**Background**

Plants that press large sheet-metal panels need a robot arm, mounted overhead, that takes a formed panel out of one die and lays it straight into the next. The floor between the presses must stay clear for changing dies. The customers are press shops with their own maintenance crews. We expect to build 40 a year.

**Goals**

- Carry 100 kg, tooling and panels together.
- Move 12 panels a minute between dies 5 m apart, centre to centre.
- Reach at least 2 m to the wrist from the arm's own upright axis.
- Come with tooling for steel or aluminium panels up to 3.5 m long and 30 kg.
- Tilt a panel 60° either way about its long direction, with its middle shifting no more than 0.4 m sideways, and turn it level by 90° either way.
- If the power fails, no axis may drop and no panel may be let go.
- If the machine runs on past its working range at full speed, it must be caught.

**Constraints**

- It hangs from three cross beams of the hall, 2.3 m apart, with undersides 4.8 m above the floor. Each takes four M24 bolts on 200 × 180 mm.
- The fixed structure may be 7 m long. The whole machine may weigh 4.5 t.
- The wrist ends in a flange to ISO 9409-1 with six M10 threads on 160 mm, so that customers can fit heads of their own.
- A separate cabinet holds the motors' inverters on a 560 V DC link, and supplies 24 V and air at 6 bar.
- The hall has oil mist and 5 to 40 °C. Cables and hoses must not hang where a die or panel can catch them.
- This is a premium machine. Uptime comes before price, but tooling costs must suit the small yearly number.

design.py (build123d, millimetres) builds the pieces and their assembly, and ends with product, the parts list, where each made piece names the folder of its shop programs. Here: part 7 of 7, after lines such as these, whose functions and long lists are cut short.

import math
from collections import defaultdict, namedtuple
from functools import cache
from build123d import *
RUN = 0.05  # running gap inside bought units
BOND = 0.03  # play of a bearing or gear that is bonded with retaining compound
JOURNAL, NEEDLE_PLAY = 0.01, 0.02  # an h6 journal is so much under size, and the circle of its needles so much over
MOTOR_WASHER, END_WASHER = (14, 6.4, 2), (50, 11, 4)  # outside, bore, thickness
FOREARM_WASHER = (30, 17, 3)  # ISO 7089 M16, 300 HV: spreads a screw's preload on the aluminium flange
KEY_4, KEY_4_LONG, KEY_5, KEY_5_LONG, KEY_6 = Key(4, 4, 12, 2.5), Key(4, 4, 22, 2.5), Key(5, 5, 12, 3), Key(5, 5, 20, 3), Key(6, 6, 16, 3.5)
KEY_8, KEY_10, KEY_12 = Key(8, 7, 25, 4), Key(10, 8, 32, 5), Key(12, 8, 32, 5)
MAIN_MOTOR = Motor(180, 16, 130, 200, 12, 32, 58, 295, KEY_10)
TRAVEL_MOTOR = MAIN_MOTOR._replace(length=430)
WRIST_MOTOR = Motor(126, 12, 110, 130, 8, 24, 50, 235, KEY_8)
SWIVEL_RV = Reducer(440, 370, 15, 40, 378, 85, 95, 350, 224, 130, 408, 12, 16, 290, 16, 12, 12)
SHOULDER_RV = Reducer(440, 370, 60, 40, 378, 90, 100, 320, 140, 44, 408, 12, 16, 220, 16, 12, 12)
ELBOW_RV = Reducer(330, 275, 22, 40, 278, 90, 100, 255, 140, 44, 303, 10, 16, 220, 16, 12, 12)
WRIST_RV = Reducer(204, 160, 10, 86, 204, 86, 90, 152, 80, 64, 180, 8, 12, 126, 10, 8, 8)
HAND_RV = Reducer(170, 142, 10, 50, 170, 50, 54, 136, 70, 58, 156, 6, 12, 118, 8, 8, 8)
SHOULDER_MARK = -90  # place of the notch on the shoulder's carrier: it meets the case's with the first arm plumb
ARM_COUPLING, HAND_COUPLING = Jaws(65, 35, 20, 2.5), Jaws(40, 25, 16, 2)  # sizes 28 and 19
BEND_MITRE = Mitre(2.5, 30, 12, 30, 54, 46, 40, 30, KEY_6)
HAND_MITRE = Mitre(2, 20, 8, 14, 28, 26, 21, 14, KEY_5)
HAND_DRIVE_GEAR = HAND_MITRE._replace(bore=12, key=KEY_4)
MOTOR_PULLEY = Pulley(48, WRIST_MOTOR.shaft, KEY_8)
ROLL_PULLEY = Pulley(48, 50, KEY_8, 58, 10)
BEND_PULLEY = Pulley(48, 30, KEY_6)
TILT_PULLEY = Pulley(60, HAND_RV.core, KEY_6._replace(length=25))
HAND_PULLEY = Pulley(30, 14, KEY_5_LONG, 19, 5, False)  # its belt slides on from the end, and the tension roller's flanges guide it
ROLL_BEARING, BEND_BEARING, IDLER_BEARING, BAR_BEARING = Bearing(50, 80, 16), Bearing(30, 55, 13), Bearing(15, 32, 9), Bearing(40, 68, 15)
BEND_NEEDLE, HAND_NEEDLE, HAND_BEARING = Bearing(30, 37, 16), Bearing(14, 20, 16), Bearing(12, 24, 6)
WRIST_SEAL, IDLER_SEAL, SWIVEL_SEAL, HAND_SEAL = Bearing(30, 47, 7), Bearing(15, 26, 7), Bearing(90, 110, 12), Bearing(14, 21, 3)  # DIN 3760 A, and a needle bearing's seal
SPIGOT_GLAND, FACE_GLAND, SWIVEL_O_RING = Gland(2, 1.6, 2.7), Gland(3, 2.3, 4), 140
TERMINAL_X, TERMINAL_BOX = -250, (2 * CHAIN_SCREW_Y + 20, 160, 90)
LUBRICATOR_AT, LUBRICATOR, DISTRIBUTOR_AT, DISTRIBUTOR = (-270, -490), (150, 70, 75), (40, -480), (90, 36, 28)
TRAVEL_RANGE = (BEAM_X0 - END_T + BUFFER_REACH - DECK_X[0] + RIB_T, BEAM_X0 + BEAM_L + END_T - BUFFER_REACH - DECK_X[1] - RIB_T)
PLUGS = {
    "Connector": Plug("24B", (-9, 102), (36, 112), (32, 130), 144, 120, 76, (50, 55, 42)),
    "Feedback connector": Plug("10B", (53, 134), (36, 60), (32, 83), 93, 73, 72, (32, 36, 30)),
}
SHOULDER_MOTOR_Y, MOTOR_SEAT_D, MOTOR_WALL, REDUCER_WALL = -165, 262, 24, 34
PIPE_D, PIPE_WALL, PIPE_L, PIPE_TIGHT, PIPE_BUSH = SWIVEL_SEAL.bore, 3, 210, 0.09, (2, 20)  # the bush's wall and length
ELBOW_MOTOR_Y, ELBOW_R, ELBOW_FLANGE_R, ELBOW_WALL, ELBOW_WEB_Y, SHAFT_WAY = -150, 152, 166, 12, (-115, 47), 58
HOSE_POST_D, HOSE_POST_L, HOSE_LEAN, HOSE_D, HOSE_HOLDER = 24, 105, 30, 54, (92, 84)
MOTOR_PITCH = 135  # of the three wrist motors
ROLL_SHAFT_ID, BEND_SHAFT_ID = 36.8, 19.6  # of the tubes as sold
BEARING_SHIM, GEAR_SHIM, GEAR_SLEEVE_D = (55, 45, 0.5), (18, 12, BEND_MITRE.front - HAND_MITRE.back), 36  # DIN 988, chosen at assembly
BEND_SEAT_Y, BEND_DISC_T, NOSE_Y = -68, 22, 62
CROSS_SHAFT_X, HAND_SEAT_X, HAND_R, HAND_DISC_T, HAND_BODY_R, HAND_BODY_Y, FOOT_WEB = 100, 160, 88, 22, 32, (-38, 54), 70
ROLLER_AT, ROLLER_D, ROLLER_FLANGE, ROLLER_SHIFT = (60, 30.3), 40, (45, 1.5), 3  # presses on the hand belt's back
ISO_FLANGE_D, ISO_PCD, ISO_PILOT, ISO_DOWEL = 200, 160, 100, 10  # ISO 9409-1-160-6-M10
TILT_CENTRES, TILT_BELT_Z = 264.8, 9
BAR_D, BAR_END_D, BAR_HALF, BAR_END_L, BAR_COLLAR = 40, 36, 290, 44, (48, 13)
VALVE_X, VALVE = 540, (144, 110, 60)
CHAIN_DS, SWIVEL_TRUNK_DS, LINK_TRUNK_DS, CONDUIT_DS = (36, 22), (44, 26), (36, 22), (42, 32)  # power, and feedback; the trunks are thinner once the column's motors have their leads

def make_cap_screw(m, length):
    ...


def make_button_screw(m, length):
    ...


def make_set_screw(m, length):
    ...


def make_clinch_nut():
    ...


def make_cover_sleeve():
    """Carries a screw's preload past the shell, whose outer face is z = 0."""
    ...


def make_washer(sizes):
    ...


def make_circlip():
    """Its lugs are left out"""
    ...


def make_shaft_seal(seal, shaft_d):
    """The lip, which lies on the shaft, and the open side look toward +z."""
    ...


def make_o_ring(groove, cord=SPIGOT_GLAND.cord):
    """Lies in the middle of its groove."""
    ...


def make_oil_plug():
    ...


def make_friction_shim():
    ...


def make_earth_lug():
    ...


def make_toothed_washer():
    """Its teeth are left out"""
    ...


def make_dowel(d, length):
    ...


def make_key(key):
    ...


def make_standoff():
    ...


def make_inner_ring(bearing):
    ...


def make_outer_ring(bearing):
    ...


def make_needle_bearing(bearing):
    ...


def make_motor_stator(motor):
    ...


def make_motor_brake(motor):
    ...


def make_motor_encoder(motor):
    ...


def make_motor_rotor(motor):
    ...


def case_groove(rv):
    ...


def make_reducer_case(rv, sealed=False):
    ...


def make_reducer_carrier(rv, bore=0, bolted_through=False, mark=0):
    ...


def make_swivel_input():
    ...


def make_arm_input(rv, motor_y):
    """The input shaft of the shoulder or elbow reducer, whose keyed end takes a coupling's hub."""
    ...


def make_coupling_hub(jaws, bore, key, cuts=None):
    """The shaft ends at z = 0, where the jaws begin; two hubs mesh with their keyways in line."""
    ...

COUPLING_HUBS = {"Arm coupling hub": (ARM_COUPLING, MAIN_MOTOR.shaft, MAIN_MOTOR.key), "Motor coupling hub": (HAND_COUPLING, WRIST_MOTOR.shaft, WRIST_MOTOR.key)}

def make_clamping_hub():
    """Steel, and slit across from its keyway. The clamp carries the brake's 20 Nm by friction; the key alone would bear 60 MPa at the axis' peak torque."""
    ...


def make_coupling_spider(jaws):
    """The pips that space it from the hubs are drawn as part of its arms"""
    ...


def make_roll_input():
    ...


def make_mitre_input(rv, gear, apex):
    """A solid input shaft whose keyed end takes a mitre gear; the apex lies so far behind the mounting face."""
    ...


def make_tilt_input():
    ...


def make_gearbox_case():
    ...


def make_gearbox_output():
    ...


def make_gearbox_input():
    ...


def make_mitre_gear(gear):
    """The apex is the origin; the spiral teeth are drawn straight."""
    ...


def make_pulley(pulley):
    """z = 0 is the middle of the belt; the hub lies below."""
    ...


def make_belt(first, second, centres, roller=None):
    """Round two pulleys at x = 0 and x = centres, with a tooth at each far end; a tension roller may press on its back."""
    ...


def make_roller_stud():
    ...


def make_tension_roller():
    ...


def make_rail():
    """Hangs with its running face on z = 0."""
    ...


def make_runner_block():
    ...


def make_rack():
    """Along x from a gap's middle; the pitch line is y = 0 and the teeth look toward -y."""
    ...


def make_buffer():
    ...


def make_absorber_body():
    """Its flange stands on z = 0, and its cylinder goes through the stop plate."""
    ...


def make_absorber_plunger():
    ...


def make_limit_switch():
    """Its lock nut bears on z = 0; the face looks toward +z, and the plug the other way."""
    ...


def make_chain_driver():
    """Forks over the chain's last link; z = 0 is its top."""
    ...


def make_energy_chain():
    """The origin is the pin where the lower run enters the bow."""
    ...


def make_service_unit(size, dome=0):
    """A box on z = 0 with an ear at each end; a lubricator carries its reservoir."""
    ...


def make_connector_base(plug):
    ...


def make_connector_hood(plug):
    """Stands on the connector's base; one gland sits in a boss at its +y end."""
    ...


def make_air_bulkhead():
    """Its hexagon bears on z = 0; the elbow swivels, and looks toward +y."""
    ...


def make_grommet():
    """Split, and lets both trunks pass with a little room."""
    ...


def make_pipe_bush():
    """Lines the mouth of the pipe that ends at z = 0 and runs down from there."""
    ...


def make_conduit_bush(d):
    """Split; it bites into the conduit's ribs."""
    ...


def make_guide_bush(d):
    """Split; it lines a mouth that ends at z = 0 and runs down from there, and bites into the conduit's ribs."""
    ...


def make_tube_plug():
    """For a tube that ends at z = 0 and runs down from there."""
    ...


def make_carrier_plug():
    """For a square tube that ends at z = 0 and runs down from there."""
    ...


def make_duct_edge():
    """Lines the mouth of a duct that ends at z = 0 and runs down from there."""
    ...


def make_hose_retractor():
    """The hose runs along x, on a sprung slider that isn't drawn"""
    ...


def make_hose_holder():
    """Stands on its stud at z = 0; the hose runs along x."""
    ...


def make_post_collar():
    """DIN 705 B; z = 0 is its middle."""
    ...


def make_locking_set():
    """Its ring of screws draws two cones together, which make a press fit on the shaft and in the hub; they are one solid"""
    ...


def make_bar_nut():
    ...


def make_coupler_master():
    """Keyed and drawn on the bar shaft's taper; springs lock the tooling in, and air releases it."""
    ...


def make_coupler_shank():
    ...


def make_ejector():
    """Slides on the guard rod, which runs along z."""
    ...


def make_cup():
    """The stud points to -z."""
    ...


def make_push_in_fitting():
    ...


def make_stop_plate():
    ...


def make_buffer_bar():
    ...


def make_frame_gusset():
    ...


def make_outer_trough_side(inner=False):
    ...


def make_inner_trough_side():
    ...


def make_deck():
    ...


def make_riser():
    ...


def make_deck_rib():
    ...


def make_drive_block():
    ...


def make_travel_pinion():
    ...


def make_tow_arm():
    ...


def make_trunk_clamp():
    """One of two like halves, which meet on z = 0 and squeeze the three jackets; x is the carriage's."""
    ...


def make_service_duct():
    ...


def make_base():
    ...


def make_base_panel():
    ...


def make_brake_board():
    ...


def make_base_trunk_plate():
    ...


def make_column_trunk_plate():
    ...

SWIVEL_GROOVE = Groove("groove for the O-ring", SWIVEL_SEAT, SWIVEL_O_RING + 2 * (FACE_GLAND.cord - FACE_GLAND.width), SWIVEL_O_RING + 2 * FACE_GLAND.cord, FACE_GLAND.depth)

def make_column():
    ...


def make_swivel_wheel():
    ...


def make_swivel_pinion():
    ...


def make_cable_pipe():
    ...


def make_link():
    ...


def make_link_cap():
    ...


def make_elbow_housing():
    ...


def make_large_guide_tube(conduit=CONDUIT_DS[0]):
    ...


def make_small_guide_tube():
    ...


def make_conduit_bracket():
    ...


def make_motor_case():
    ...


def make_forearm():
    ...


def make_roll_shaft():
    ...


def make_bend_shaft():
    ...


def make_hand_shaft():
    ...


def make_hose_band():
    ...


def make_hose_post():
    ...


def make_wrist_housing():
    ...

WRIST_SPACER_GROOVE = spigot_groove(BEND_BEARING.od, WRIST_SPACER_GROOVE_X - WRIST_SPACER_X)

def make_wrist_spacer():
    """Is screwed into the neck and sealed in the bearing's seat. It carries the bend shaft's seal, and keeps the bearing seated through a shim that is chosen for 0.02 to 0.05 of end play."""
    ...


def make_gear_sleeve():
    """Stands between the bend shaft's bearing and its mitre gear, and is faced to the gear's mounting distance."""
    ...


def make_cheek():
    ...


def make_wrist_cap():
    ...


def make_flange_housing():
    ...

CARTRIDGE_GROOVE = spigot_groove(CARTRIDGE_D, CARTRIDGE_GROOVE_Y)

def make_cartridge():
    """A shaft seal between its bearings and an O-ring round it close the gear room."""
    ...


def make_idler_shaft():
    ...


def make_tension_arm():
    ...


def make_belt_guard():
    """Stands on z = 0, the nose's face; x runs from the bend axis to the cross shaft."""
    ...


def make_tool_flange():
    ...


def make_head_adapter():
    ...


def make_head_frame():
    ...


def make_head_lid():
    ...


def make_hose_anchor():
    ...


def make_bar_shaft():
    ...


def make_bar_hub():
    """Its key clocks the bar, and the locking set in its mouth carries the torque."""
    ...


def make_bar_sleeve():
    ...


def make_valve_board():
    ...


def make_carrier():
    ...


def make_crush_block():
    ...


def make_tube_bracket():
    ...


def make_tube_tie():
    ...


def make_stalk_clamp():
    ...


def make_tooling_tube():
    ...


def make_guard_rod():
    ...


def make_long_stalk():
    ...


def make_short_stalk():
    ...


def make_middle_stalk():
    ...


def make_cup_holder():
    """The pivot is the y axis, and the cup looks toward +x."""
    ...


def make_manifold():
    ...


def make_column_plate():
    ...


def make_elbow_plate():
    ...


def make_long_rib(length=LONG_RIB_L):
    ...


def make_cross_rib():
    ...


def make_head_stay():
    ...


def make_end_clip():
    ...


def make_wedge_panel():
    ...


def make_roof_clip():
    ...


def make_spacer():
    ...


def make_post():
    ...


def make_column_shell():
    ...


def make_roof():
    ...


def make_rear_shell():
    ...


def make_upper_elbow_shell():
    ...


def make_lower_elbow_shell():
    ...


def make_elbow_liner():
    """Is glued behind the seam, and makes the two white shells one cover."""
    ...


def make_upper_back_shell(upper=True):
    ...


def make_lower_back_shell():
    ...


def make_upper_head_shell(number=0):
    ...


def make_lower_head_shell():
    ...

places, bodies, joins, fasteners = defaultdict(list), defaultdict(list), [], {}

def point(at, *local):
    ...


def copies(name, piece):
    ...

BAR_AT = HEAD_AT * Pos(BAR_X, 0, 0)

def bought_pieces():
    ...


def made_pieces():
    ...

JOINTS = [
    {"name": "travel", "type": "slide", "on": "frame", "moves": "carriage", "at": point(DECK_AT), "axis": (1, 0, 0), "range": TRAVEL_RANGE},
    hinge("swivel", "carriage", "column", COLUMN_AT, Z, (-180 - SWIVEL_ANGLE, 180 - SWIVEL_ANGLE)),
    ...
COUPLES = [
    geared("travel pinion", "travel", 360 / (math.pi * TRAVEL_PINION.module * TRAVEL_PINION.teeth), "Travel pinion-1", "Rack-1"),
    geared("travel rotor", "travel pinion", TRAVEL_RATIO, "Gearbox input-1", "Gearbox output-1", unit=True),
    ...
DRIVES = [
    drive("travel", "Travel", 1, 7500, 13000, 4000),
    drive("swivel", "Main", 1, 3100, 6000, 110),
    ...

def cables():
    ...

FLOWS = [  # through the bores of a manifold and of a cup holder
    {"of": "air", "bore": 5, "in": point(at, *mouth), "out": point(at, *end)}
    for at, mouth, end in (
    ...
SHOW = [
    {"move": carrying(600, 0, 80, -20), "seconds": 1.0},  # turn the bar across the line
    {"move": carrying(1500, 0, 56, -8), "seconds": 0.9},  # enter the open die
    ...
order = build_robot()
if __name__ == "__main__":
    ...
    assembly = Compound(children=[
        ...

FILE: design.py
        *copies("Frame gusset", make_frame_gusset()),  # Frame gusset
        *copies("Rail", make_rail()),  # Rail
        *copies("Rack", make_rack()),  # Rack
        *copies("Deck", make_deck()),  # Deck
        *copies("Riser", make_riser()),  # Riser
        *copies("Deck rib", make_deck_rib()),  # Deck rib
        *copies("Runner block", make_runner_block()),  # Runner block
        *copies("Drive block", make_drive_block()),  # Drive block
        *copies("Gearbox case", make_gearbox_case()),  # Gearbox case
        *copies("Gearbox output", make_gearbox_output()),  # Gearbox output
        *copies("Gearbox input", make_gearbox_input()),  # Gearbox input
        *copies("Travel pinion", make_travel_pinion()),  # Travel pinion
        *copies("End washer", make_washer(END_WASHER)),  # End washer
        *copies("Travel motor stator", make_motor_stator(TRAVEL_MOTOR)),  # Travel motor stator
        *copies("Travel motor brake", make_motor_brake(TRAVEL_MOTOR)),  # Travel motor brake
        *copies("Travel motor encoder", make_motor_encoder(TRAVEL_MOTOR)),  # Travel motor encoder
        *copies("Travel motor rotor", make_motor_rotor(TRAVEL_MOTOR)),  # Travel motor rotor
        *copies("Limit switch", make_limit_switch()),  # Limit switch
        *copies("Main motor stator", make_motor_stator(MAIN_MOTOR)),  # Main motor stator
        *copies("Main motor brake", make_motor_brake(MAIN_MOTOR)),  # Main motor brake
        *copies("Main motor encoder", make_motor_encoder(MAIN_MOTOR)),  # Main motor encoder
        *copies("Main motor rotor", make_motor_rotor(MAIN_MOTOR)),  # Main motor rotor
        *copies("Tow arm", make_tow_arm()),  # Tow arm
        *copies("Trunk clamp", make_trunk_clamp()),  # Trunk clamp
        *copies("Lubricator", make_service_unit(LUBRICATOR, 35)),  # Lubricator
        *copies("Oil distributor", make_service_unit(DISTRIBUTOR)),  # Oil distributor
        *copies("Service duct", make_service_duct()),  # Service duct
        *copies("Duct edge", make_duct_edge()),  # Duct edge
        *copies("Stop plate", make_stop_plate()),  # Stop plate
        *copies("Shock absorber body", make_absorber_body()),  # Shock absorber body
        *copies("Shock absorber plunger", make_absorber_plunger()),  # Shock absorber plunger
        *copies("Buffer bar", make_buffer_bar()),  # Buffer bar
        *copies("Buffer", make_buffer()),  # Buffer
        *copies("Outer trough side", make_outer_trough_side()),  # Outer trough side
        *copies("Inner trough side", make_inner_trough_side()),  # Inner trough side
        *copies("Terminal box", make_service_unit(TERMINAL_BOX)),  # Terminal box
        *copies("Energy chain", make_energy_chain()),  # Energy chain
        *copies("Chain driver", make_chain_driver()),  # Chain driver
        *copies("Base", make_base()),  # Base
        *copies("Base panel", make_base_panel()),  # Base panel
        *copies("Connector base", make_connector_base(PLUGS["Connector"])),  # Connector base
        *copies("Feedback connector base", make_connector_base(PLUGS["Feedback connector"])),  # Feedback connector base
        *copies("Air bulkhead", make_air_bulkhead()),  # Air bulkhead
        *copies("Standoff", make_standoff()),  # Standoff
        *copies("Brake board", make_brake_board()),  # Brake board
        *copies("Swivel reducer case", make_reducer_case(SWIVEL_RV)),  # Swivel reducer case
        *copies("Swivel reducer carrier", make_reducer_carrier(SWIVEL_RV, SWIVEL_RV.core + 4 * RUN, True)),  # Swivel reducer carrier
        *copies("Swivel reducer input", make_swivel_input()),  # Swivel reducer input
        *copies("Swivel wheel", make_swivel_wheel()),  # Swivel wheel
        *copies("Column", make_column()),  # Column
        *copies("Cable pipe", make_cable_pipe()),  # Cable pipe
        *copies("Oil plug", make_oil_plug()),  # Oil plug
        *copies("Swivel seal", make_shaft_seal(SWIVEL_SEAL, PIPE_D + PIPE_TIGHT)),  # Swivel seal
        *copies("Pipe bush", make_pipe_bush()),  # Pipe bush
        *copies("Base trunk plate", make_base_trunk_plate()),  # Base trunk plate
        *copies("Column trunk plate", make_column_trunk_plate()),  # Column trunk plate
        *copies("Power trunk bush", make_conduit_bush(SWIVEL_TRUNK_DS[0])),  # Power trunk bush
        *copies("Feedback trunk bush", make_conduit_bush(SWIVEL_TRUNK_DS[1])),  # Feedback trunk bush
        *copies("Swivel pinion", make_swivel_pinion()),  # Swivel pinion
        *copies("Shoulder reducer case", make_reducer_case(SHOULDER_RV)),  # Shoulder reducer case
        *copies("Shoulder reducer carrier", make_reducer_carrier(SHOULDER_RV, mark=SHOULDER_MARK)),  # Shoulder reducer carrier
        *copies("Shoulder reducer input", make_arm_input(SHOULDER_RV, SHOULDER_MOTOR_Y)),  # Shoulder reducer input
        *copies("Arm coupling hub", make_coupling_hub(*COUPLING_HUBS["Arm coupling hub"])),  # Arm coupling hub
        *copies("Arm coupling spider", make_coupling_spider(ARM_COUPLING)),  # Arm coupling spider
        *copies("Link", make_link()),  # Link
        *copies("Earth lug", make_earth_lug()),  # Earth lug
        *copies("Toothed washer", make_toothed_washer()),  # Toothed washer
        *copies("Link cap", make_link_cap()),  # Link cap
        *copies("Grommet", make_grommet()),  # Grommet
        *copies("Elbow housing", make_elbow_housing()),  # Elbow housing
        *copies("Roll bearing outer ring", make_outer_ring(ROLL_BEARING)),  # Roll bearing outer ring
        *copies("Roll bearing inner ring", make_inner_ring(ROLL_BEARING)),  # Roll bearing inner ring
        *copies("Forearm", make_forearm()),  # Forearm
        *copies("Forearm washer", make_washer(FOREARM_WASHER)),  # Forearm washer
        *copies("Hose band", make_hose_band()),  # Hose band
        *copies("Hose post", make_hose_post()),  # Hose post
        *copies("Post collar", make_post_collar()),  # Post collar
        *copies("Hose holder", make_hose_holder()),  # Hose holder
        *copies("Roll shaft", make_roll_shaft()),  # Roll shaft
        *copies("Large needle bearing", make_needle_bearing(BEND_NEEDLE)),  # Large needle bearing
        *copies("Wrist housing", make_wrist_housing()),  # Wrist housing
        *copies("Bend shaft", make_bend_shaft()),  # Bend shaft
        *copies("Small needle bearing", make_needle_bearing(HAND_NEEDLE)),  # Small needle bearing
        *copies("Hand bearing outer ring", make_outer_ring(HAND_BEARING)),  # Hand bearing outer ring
        *copies("Hand bearing inner ring", make_inner_ring(HAND_BEARING)),  # Hand bearing inner ring
        *copies("Circlip", make_circlip()),  # Circlip
        *copies("Bend bearing outer ring", make_outer_ring(BEND_BEARING)),  # Bend bearing outer ring
        *copies("Bend bearing inner ring", make_inner_ring(BEND_BEARING)),  # Bend bearing inner ring
        *copies("Gear sleeve", make_gear_sleeve()),  # Gear sleeve
        *copies("Gear shim", make_washer(GEAR_SHIM)),  # Gear shim
        *copies("Bearing shim", make_washer(BEARING_SHIM)),  # Bearing shim
        *copies("Wrist spacer", make_wrist_spacer()),  # Wrist spacer
        *copies("Wrist seal", make_shaft_seal(WRIST_SEAL, BEND_BEARING.bore - JOURNAL)),  # Wrist seal
        *copies("Hand seal", make_shaft_seal(HAND_SEAL, HAND_NEEDLE.bore - JOURNAL)),  # Hand seal
        *copies("Idler seal", make_shaft_seal(IDLER_SEAL, IDLER_BEARING.bore - BOND)),  # Idler seal
        *copies("Spacer O-ring", make_o_ring(WRIST_SPACER_GROOVE)),  # Spacer O-ring
        *copies("Cartridge O-ring", make_o_ring(CARTRIDGE_GROOVE)),  # Cartridge O-ring
        *copies("Bend reducer O-ring", make_o_ring(case_groove(WRIST_RV))),  # Bend reducer O-ring
        *copies("Flange reducer O-ring", make_o_ring(case_groove(HAND_RV))),  # Flange reducer O-ring

        *copies("Swivel motor O-ring", make_o_ring(SWIVEL_GROOVE, FACE_GLAND.cord)),  # Swivel motor O-ring
        *copies("Roll reducer case", make_reducer_case(WRIST_RV)),  # Roll reducer case
        *copies("Roll reducer carrier", make_reducer_carrier(WRIST_RV, ROLL_SHAFT_ID, True)),  # Roll reducer carrier
        *copies("Roll reducer input", make_roll_input()),  # Roll reducer input
        *copies("Bend mitre gear", make_mitre_gear(BEND_MITRE)),  # Bend mitre gear
        *copies("Hand shaft", make_hand_shaft()),  # Hand shaft
        *copies("Hand drive gear", make_mitre_gear(HAND_DRIVE_GEAR)),  # Hand drive gear
        *copies("Hand mitre gear", make_mitre_gear(HAND_MITRE)),  # Hand mitre gear
        *copies("Bend reducer case", make_reducer_case(WRIST_RV, True)),  # Bend reducer case
        *copies("Bend reducer carrier", make_reducer_carrier(WRIST_RV)),  # Bend reducer carrier
        *copies("Bend reducer input", make_mitre_input(WRIST_RV, BEND_MITRE, -BEND_SEAT_Y)),  # Bend reducer input
        *copies("Cheek", make_cheek()),  # Cheek
        *copies("Wrist cap", make_wrist_cap()),  # Wrist cap
        *copies("Flange housing", make_flange_housing()),  # Flange housing
        *copies("Flange reducer case", make_reducer_case(HAND_RV, True)),  # Flange reducer case
        *copies("Flange reducer carrier", make_reducer_carrier(HAND_RV)),  # Flange reducer carrier
        *copies("Flange reducer input", make_mitre_input(HAND_RV, HAND_MITRE, HAND_SEAT_X - CROSS_SHAFT_X)),  # Flange reducer input
        *copies("Cartridge", make_cartridge()),  # Cartridge
        *copies("Idler shaft", make_idler_shaft()),  # Idler shaft
        *copies("Idler bearing outer ring", make_outer_ring(IDLER_BEARING)),  # Idler bearing outer ring
        *copies("Idler bearing inner ring", make_inner_ring(IDLER_BEARING)),  # Idler bearing inner ring
        *copies("Hand pulley", make_pulley(HAND_PULLEY)),  # Hand pulley
        *copies("Hand belt", make_belt(HAND_PULLEY, HAND_PULLEY, CROSS_SHAFT_X, ROLLER_AT)),  # Hand belt
        *copies("Tension arm", make_tension_arm()),  # Tension arm
        *copies("Tension roller stud", make_roller_stud()),  # Tension roller stud
        *copies("Tension roller", make_tension_roller()),  # Tension roller
        *copies("Belt guard", make_belt_guard()),  # Belt guard
        *copies("Tool flange", make_tool_flange()),  # Tool flange
        *copies("Roll pulley", make_pulley(ROLL_PULLEY)),  # Roll pulley
        *copies("Bend pulley", make_pulley(BEND_PULLEY)),  # Bend pulley
        *copies("Hand coupling hub", make_clamping_hub()),  # Hand coupling hub
        *copies("Motor coupling hub", make_coupling_hub(*COUPLING_HUBS["Motor coupling hub"])),  # Motor coupling hub
        *copies("Hand coupling spider", make_coupling_spider(HAND_COUPLING)),  # Hand coupling spider
        *copies("Motor case", make_motor_case()),  # Motor case
        *copies("Wrist motor stator", make_motor_stator(WRIST_MOTOR)),  # Wrist motor stator
        *copies("Wrist motor brake", make_motor_brake(WRIST_MOTOR)),  # Wrist motor brake
        *copies("Wrist motor encoder", make_motor_encoder(WRIST_MOTOR)),  # Wrist motor encoder
        *copies("Wrist motor rotor", make_motor_rotor(WRIST_MOTOR)),  # Wrist motor rotor
        *copies("Motor pulley", make_pulley(MOTOR_PULLEY)),  # Motor pulley
        *copies("Motor washer", make_washer(MOTOR_WASHER)),  # Motor washer
        *copies("Wrist belt", make_belt(ROLL_PULLEY, MOTOR_PULLEY, MOTOR_PITCH)),  # Wrist belt
        *copies("Elbow reducer case", make_reducer_case(ELBOW_RV)),  # Elbow reducer case
        *copies("Elbow reducer carrier", make_reducer_carrier(ELBOW_RV)),  # Elbow reducer carrier
        *copies("Elbow reducer input", make_arm_input(ELBOW_RV, ELBOW_MOTOR_Y)),  # Elbow reducer input
        *copies("Conduit bracket", make_conduit_bracket()),  # Conduit bracket
        *copies("Large guide tube", make_large_guide_tube()),  # Large guide tube
        *copies("Small guide tube", make_small_guide_tube()),  # Small guide tube
        *copies("Large conduit bush", make_guide_bush(CONDUIT_DS[0])),  # Large conduit bush
        *copies("Small conduit bush", make_guide_bush(CONDUIT_DS[1])),  # Small conduit bush
        *copies("Elbow plate", make_elbow_plate()),  # Elbow plate
        *copies("Long rib", make_long_rib()),  # Long rib
        *copies("Cross rib", make_cross_rib()),  # Cross rib
        *copies("Clinch nut", make_clinch_nut()),  # Clinch nut
        *copies("Post", make_post()),  # Post
        *copies("Hose retractor", make_hose_retractor()),  # Hose retractor
        *copies("Spacer", make_spacer()),  # Spacer
        *copies("Upper back shell", make_upper_back_shell()),  # Upper back shell
        *copies("Cover sleeve", make_cover_sleeve()),  # Cover sleeve
        *copies("Lower back shell", make_lower_back_shell()),  # Lower back shell
        *copies("Connector hood", make_connector_hood(PLUGS["Connector"])),  # Connector hood
        *copies("Feedback connector hood", make_connector_hood(PLUGS["Feedback connector"])),  # Feedback connector hood
        *copies("Head frame", make_head_frame()),  # Head frame
        *copies("Head adapter", make_head_adapter()),  # Head adapter
        *copies("Tilt reducer case", make_reducer_case(HAND_RV)),  # Tilt reducer case
        *copies("Tilt reducer carrier", make_reducer_carrier(HAND_RV, BAR_D + 4)),  # Tilt reducer carrier
        *copies("Tilt reducer input", make_tilt_input()),  # Tilt reducer input
        *copies("Tilt pulley", make_pulley(TILT_PULLEY)),  # Tilt pulley
        *copies("Tilt belt", make_belt(MOTOR_PULLEY, TILT_PULLEY, TILT_CENTRES)),  # Tilt belt
        *copies("Bar shaft", make_bar_shaft()),  # Bar shaft
        *copies("Bar bearing outer ring", make_outer_ring(BAR_BEARING)),  # Bar bearing outer ring
        *copies("Bar bearing inner ring", make_inner_ring(BAR_BEARING)),  # Bar bearing inner ring
        *copies("Bar sleeve", make_bar_sleeve()),  # Bar sleeve
        *copies("Bar nut", make_bar_nut()),  # Bar nut
        *copies("Bar hub", make_bar_hub()),  # Bar hub
        *copies("Locking set", make_locking_set()),  # Locking set
        *copies("Head lid", make_head_lid()),  # Head lid
        *copies("Valve board", make_valve_board()),  # Valve board
        *copies("Valve block", make_service_unit(VALVE)),  # Valve block
        *copies("Column plate", make_column_plate()),  # Column plate
        *copies("Rear shell", make_rear_shell()),  # Rear shell
        *copies("Column shell", make_column_shell()),  # Column shell
        *copies("Roof clip", make_roof_clip()),  # Roof clip
        *copies("Roof", make_roof()),  # Roof
        *copies("Elbow liner", make_elbow_liner()),  # Elbow liner
        *copies("Upper elbow shell", make_upper_elbow_shell()),  # Upper elbow shell
        *copies("Lower elbow shell", make_lower_elbow_shell()),  # Lower elbow shell
        *copies("Hose anchor", make_hose_anchor()),  # Hose anchor
        *copies("Hose bush", make_conduit_bush(HOSE_D)),  # Hose bush
        *copies("Head stay", make_head_stay()),  # Head stay
        *copies("Wedge panel", make_wedge_panel()),  # Wedge panel
        *copies("End clip", make_end_clip()),  # End clip
        *copies("Upper head shell", make_upper_head_shell()),  # Upper head shell
        *copies("Lower head shell", make_lower_head_shell()),  # Lower head shell
        *copies("Coupler master", make_coupler_master()),  # Coupler master
        *copies("Coupler shank", make_coupler_shank()),  # Coupler shank
        *copies("Carrier", make_carrier()),  # Carrier
        *copies("Crush block", make_crush_block()),  # Crush block
        *copies("Carrier plug", make_carrier_plug()),  # Carrier plug
        *copies("Tube bracket", make_tube_bracket()),  # Tube bracket
        *copies("Manifold", make_manifold()),  # Manifold
        *copies("Air fitting", make_push_in_fitting()),  # Air fitting
        *copies("Ejector", make_ejector()),  # Ejector
        *copies("Guard rod", make_guard_rod()),  # Guard rod
        *copies("Tooling tube", make_tooling_tube()),  # Tooling tube
        *copies("Tube tie", make_tube_tie()),  # Tube tie
        *copies("Stalk clamp", make_stalk_clamp()),  # Stalk clamp
        *copies("Friction shim", make_friction_shim()),  # Friction shim
        *copies("Middle stalk", make_middle_stalk()),  # Middle stalk
        *copies("Cup holder", make_cup_holder()),  # Cup holder
        *copies("Suction cup", make_cup()),  # Suction cup
        *copies("Short stalk", make_short_stalk()),  # Short stalk
        *copies("Long stalk", make_long_stalk()),  # Long stalk
        *copies("Tube plug", make_tube_plug()),  # Tube plug
        *copies("Button screw M6x12", make_button_screw(6, 12)),  # Button screw M6x12
        *copies("Button screw M6x16", make_button_screw(6, 16)),  # Button screw M6x16
        *copies("Button screw M6x60", make_button_screw(6, 60)),  # Button screw M6x60
        *copies("Dowel 6x60", make_dowel(6, 60)),  # Dowel 6x60
        *copies("Dowel 8x20", make_dowel(8, 20)),  # Dowel 8x20
        *copies("Dowel 8x40", make_dowel(8, 40)),  # Dowel 8x40
        *copies("Dowel 10x24", make_dowel(10, 24)),  # Dowel 10x24
        *copies("Dowel 12x32", make_dowel(12, 32)),  # Dowel 12x32
        *copies("Dowel 16x40", make_dowel(16, 40)),  # Dowel 16x40
        *copies("Key 4x12", make_key(KEY_4)),  # Key 4x12
        *copies("Key 4x22", make_key(KEY_4_LONG)),  # Key 4x22
        *copies("Key 5x12", make_key(KEY_5)),  # Key 5x12
        *copies("Key 5x20", make_key(KEY_5_LONG)),  # Key 5x20
        *copies("Key 6x16", make_key(KEY_6)),  # Key 6x16
        *copies("Key 8x25", make_key(KEY_8)),  # Key 8x25
        *copies("Key 10x32", make_key(KEY_10)),  # Key 10x32
        *copies("Key 12x32", make_key(KEY_12)),  # Key 12x32
        *copies("Screw M3x6", make_cap_screw(3, 6)),  # Screw M3x6
        *copies("Screw M4x10", make_cap_screw(4, 10)),  # Screw M4x10
        *copies("Screw M4x16", make_cap_screw(4, 16)),  # Screw M4x16
        *copies("Screw M4x20", make_cap_screw(4, 20)),  # Screw M4x20
        *copies("Screw M4x25", make_cap_screw(4, 25)),  # Screw M4x25
        *copies("Screw M5x12", make_cap_screw(5, 12)),  # Screw M5x12
        *copies("Screw M5x14", make_cap_screw(5, 14)),  # Screw M5x14
        *copies("Screw M5x20", make_cap_screw(5, 20)),  # Screw M5x20
        *copies("Screw M6x12", make_cap_screw(6, 12)),  # Screw M6x12
        *copies("Screw M6x16", make_cap_screw(6, 16)),  # Screw M6x16
        *copies("Screw M6x20", make_cap_screw(6, 20)),  # Screw M6x20
        *copies("Screw M6x25", make_cap_screw(6, 25)),  # Screw M6x25
        *copies("Screw M6x55", make_cap_screw(6, 55)),  # Screw M6x55
        *copies("Screw M6x60", make_cap_screw(6, 60)),  # Screw M6x60
        *copies("Screw M8x16", make_cap_screw(8, 16)),  # Screw M8x16
        *copies("Screw M8x20", make_cap_screw(8, 20)),  # Screw M8x20
        *copies("Screw M8x25", make_cap_screw(8, 25)),  # Screw M8x25
        *copies("Screw M8x30", make_cap_screw(8, 30)),  # Screw M8x30
        *copies("Screw M8x50", make_cap_screw(8, 50)),  # Screw M8x50
        *copies("Screw M8x90", make_cap_screw(8, 90)),  # Screw M8x90
        *copies("Screw M8x110", make_cap_screw(8, 110)),  # Screw M8x110
        *copies("Screw M10x20", make_cap_screw(10, 20)),  # Screw M10x20
        *copies("Screw M10x25", make_cap_screw(10, 25)),  # Screw M10x25
        *copies("Screw M10x30", make_cap_screw(10, 30)),  # Screw M10x30
        *copies("Screw M10x35", make_cap_screw(10, 35)),  # Screw M10x35
        *copies("Screw M10x45", make_cap_screw(10, 45)),  # Screw M10x45
        *copies("Screw M10x60", make_cap_screw(10, 60)),  # Screw M10x60
        *copies("Screw M10x120", make_cap_screw(10, 120)),  # Screw M10x120
        *copies("Screw M12x35", make_cap_screw(12, 35)),  # Screw M12x35
        *copies("Screw M12x40", make_cap_screw(12, 40)),  # Screw M12x40
        *copies("Screw M12x55", make_cap_screw(12, 55)),  # Screw M12x55
        *copies("Screw M12x60", make_cap_screw(12, 60)),  # Screw M12x60
        *copies("Screw M12x80", make_cap_screw(12, 80)),  # Screw M12x80
        *copies("Screw M16x40", make_cap_screw(16, 40)),  # Screw M16x40
        *copies("Screw M16x55", make_cap_screw(16, 55)),  # Screw M16x55
        *copies("Screw M16x60", make_cap_screw(16, 60)),  # Screw M16x60
        *copies("Screw M16x140", make_cap_screw(16, 140)),  # Screw M16x140
        *copies("Screw M20x60", make_cap_screw(20, 60)),  # Screw M20x60
        *copies("Screw M20x80", make_cap_screw(20, 80)),  # Screw M20x80
        *copies("Set screw M6x8", make_set_screw(6, 8)),  # Set screw M6x8
        *copies("Set screw M8x12", make_set_screw(8, 12)),  # Set screw M8x12
    ])

    product = {
        "name": "Overhead press transfer robot",
        "yearly": 40,
        "pieces": made_pieces() | bought_pieces(),
        "bodies": dict(bodies),
        "joins": joins,
        "joints": JOINTS,
        "stops": [{"joint": "travel", "at": at, "between": [f"Deck rib-{rib}", f"Buffer-{buffer}"]} for at, rib, buffer in zip(TRAVEL_RANGE, (1, 2), (3, 1))],
        "couples": COUPLES,
        "drives": DRIVES,
        "tools": [{"on": "Bar shaft-1", "at": point(BAR_AT), "payload_kg": 100}],  # the arm's rating, for any tooling with its panels; the six cups drawn carry a panel of 30 kg
        # Supply, from a cabinet of its own through the terminal box, the energy chain and the base's two connectors, one for power and brakes and one for encoders and signals:
        #   560 V DC link behind a main switch, 63 A fuses and a contactor that drops out with the mains; one inverter a motor, which watches its current
        #   4 x 10 mm2 (50 A, 140 A peak) to the travel motor, 4 x 6 mm2 (31 A, 93 A peak) to the three main motors, 4 x 1.5 mm2 (8 A, 26 A peak) to the four small ones
        #   earth: the fourth core to each motor, and so to the link that it is bolted to; own cores to the terminal box's stud, the connectors and the first arm's lug
        #   each motor's absolute encoder: two screened pairs straight to that motor's inverter, for its supply and its data; it counts turns by a gear, without power, and sends the winding's temperature too
        #   24 V, fused at 10 A, for the brakes: a switched output of each inverter, by a pair in the motor's power lead; the brake board's buttons release one at a time, and its suppressors clamp each coil at 37 V
        #   24 V, fused at 2 A, for the controls: lubricator, both limit switches, valve board with the ejector and blow-off valves, coupler lock sensors and vacuum switches, by the signal leads
        #   24 V for the couplers' release, by a core of its own in the signal lead: a safety relay in the cabinet gives it only at standstill with the tooling on its stand
        #   6 bar air: blue tube, through a bulkhead beside the connectors, to the valve block; for each tooling arm one valve blows off, a normally open one feeds the ejector, so a panel stays on when the power fails, as long as the air lasts, and one releases the coupler, in series with a common enable valve
        #   the line's stop buttons and gates and the limit switches open two channels in the cabinet: the inverters brake their axes, then lose their torque, and the brakes fall in
        "cables": cables(),
        "order": order,
        "show": SHOW,
        "stands": False,
        "mounted": [f"Packing tube-{k + 1}" for k in range(len(places["Packing tube"]))],
        "spec": {"grams": 4_100_000, "mates": [["Tool flange-1", f"PCD {ISO_PCD}"]], "flows": FLOWS},
    }
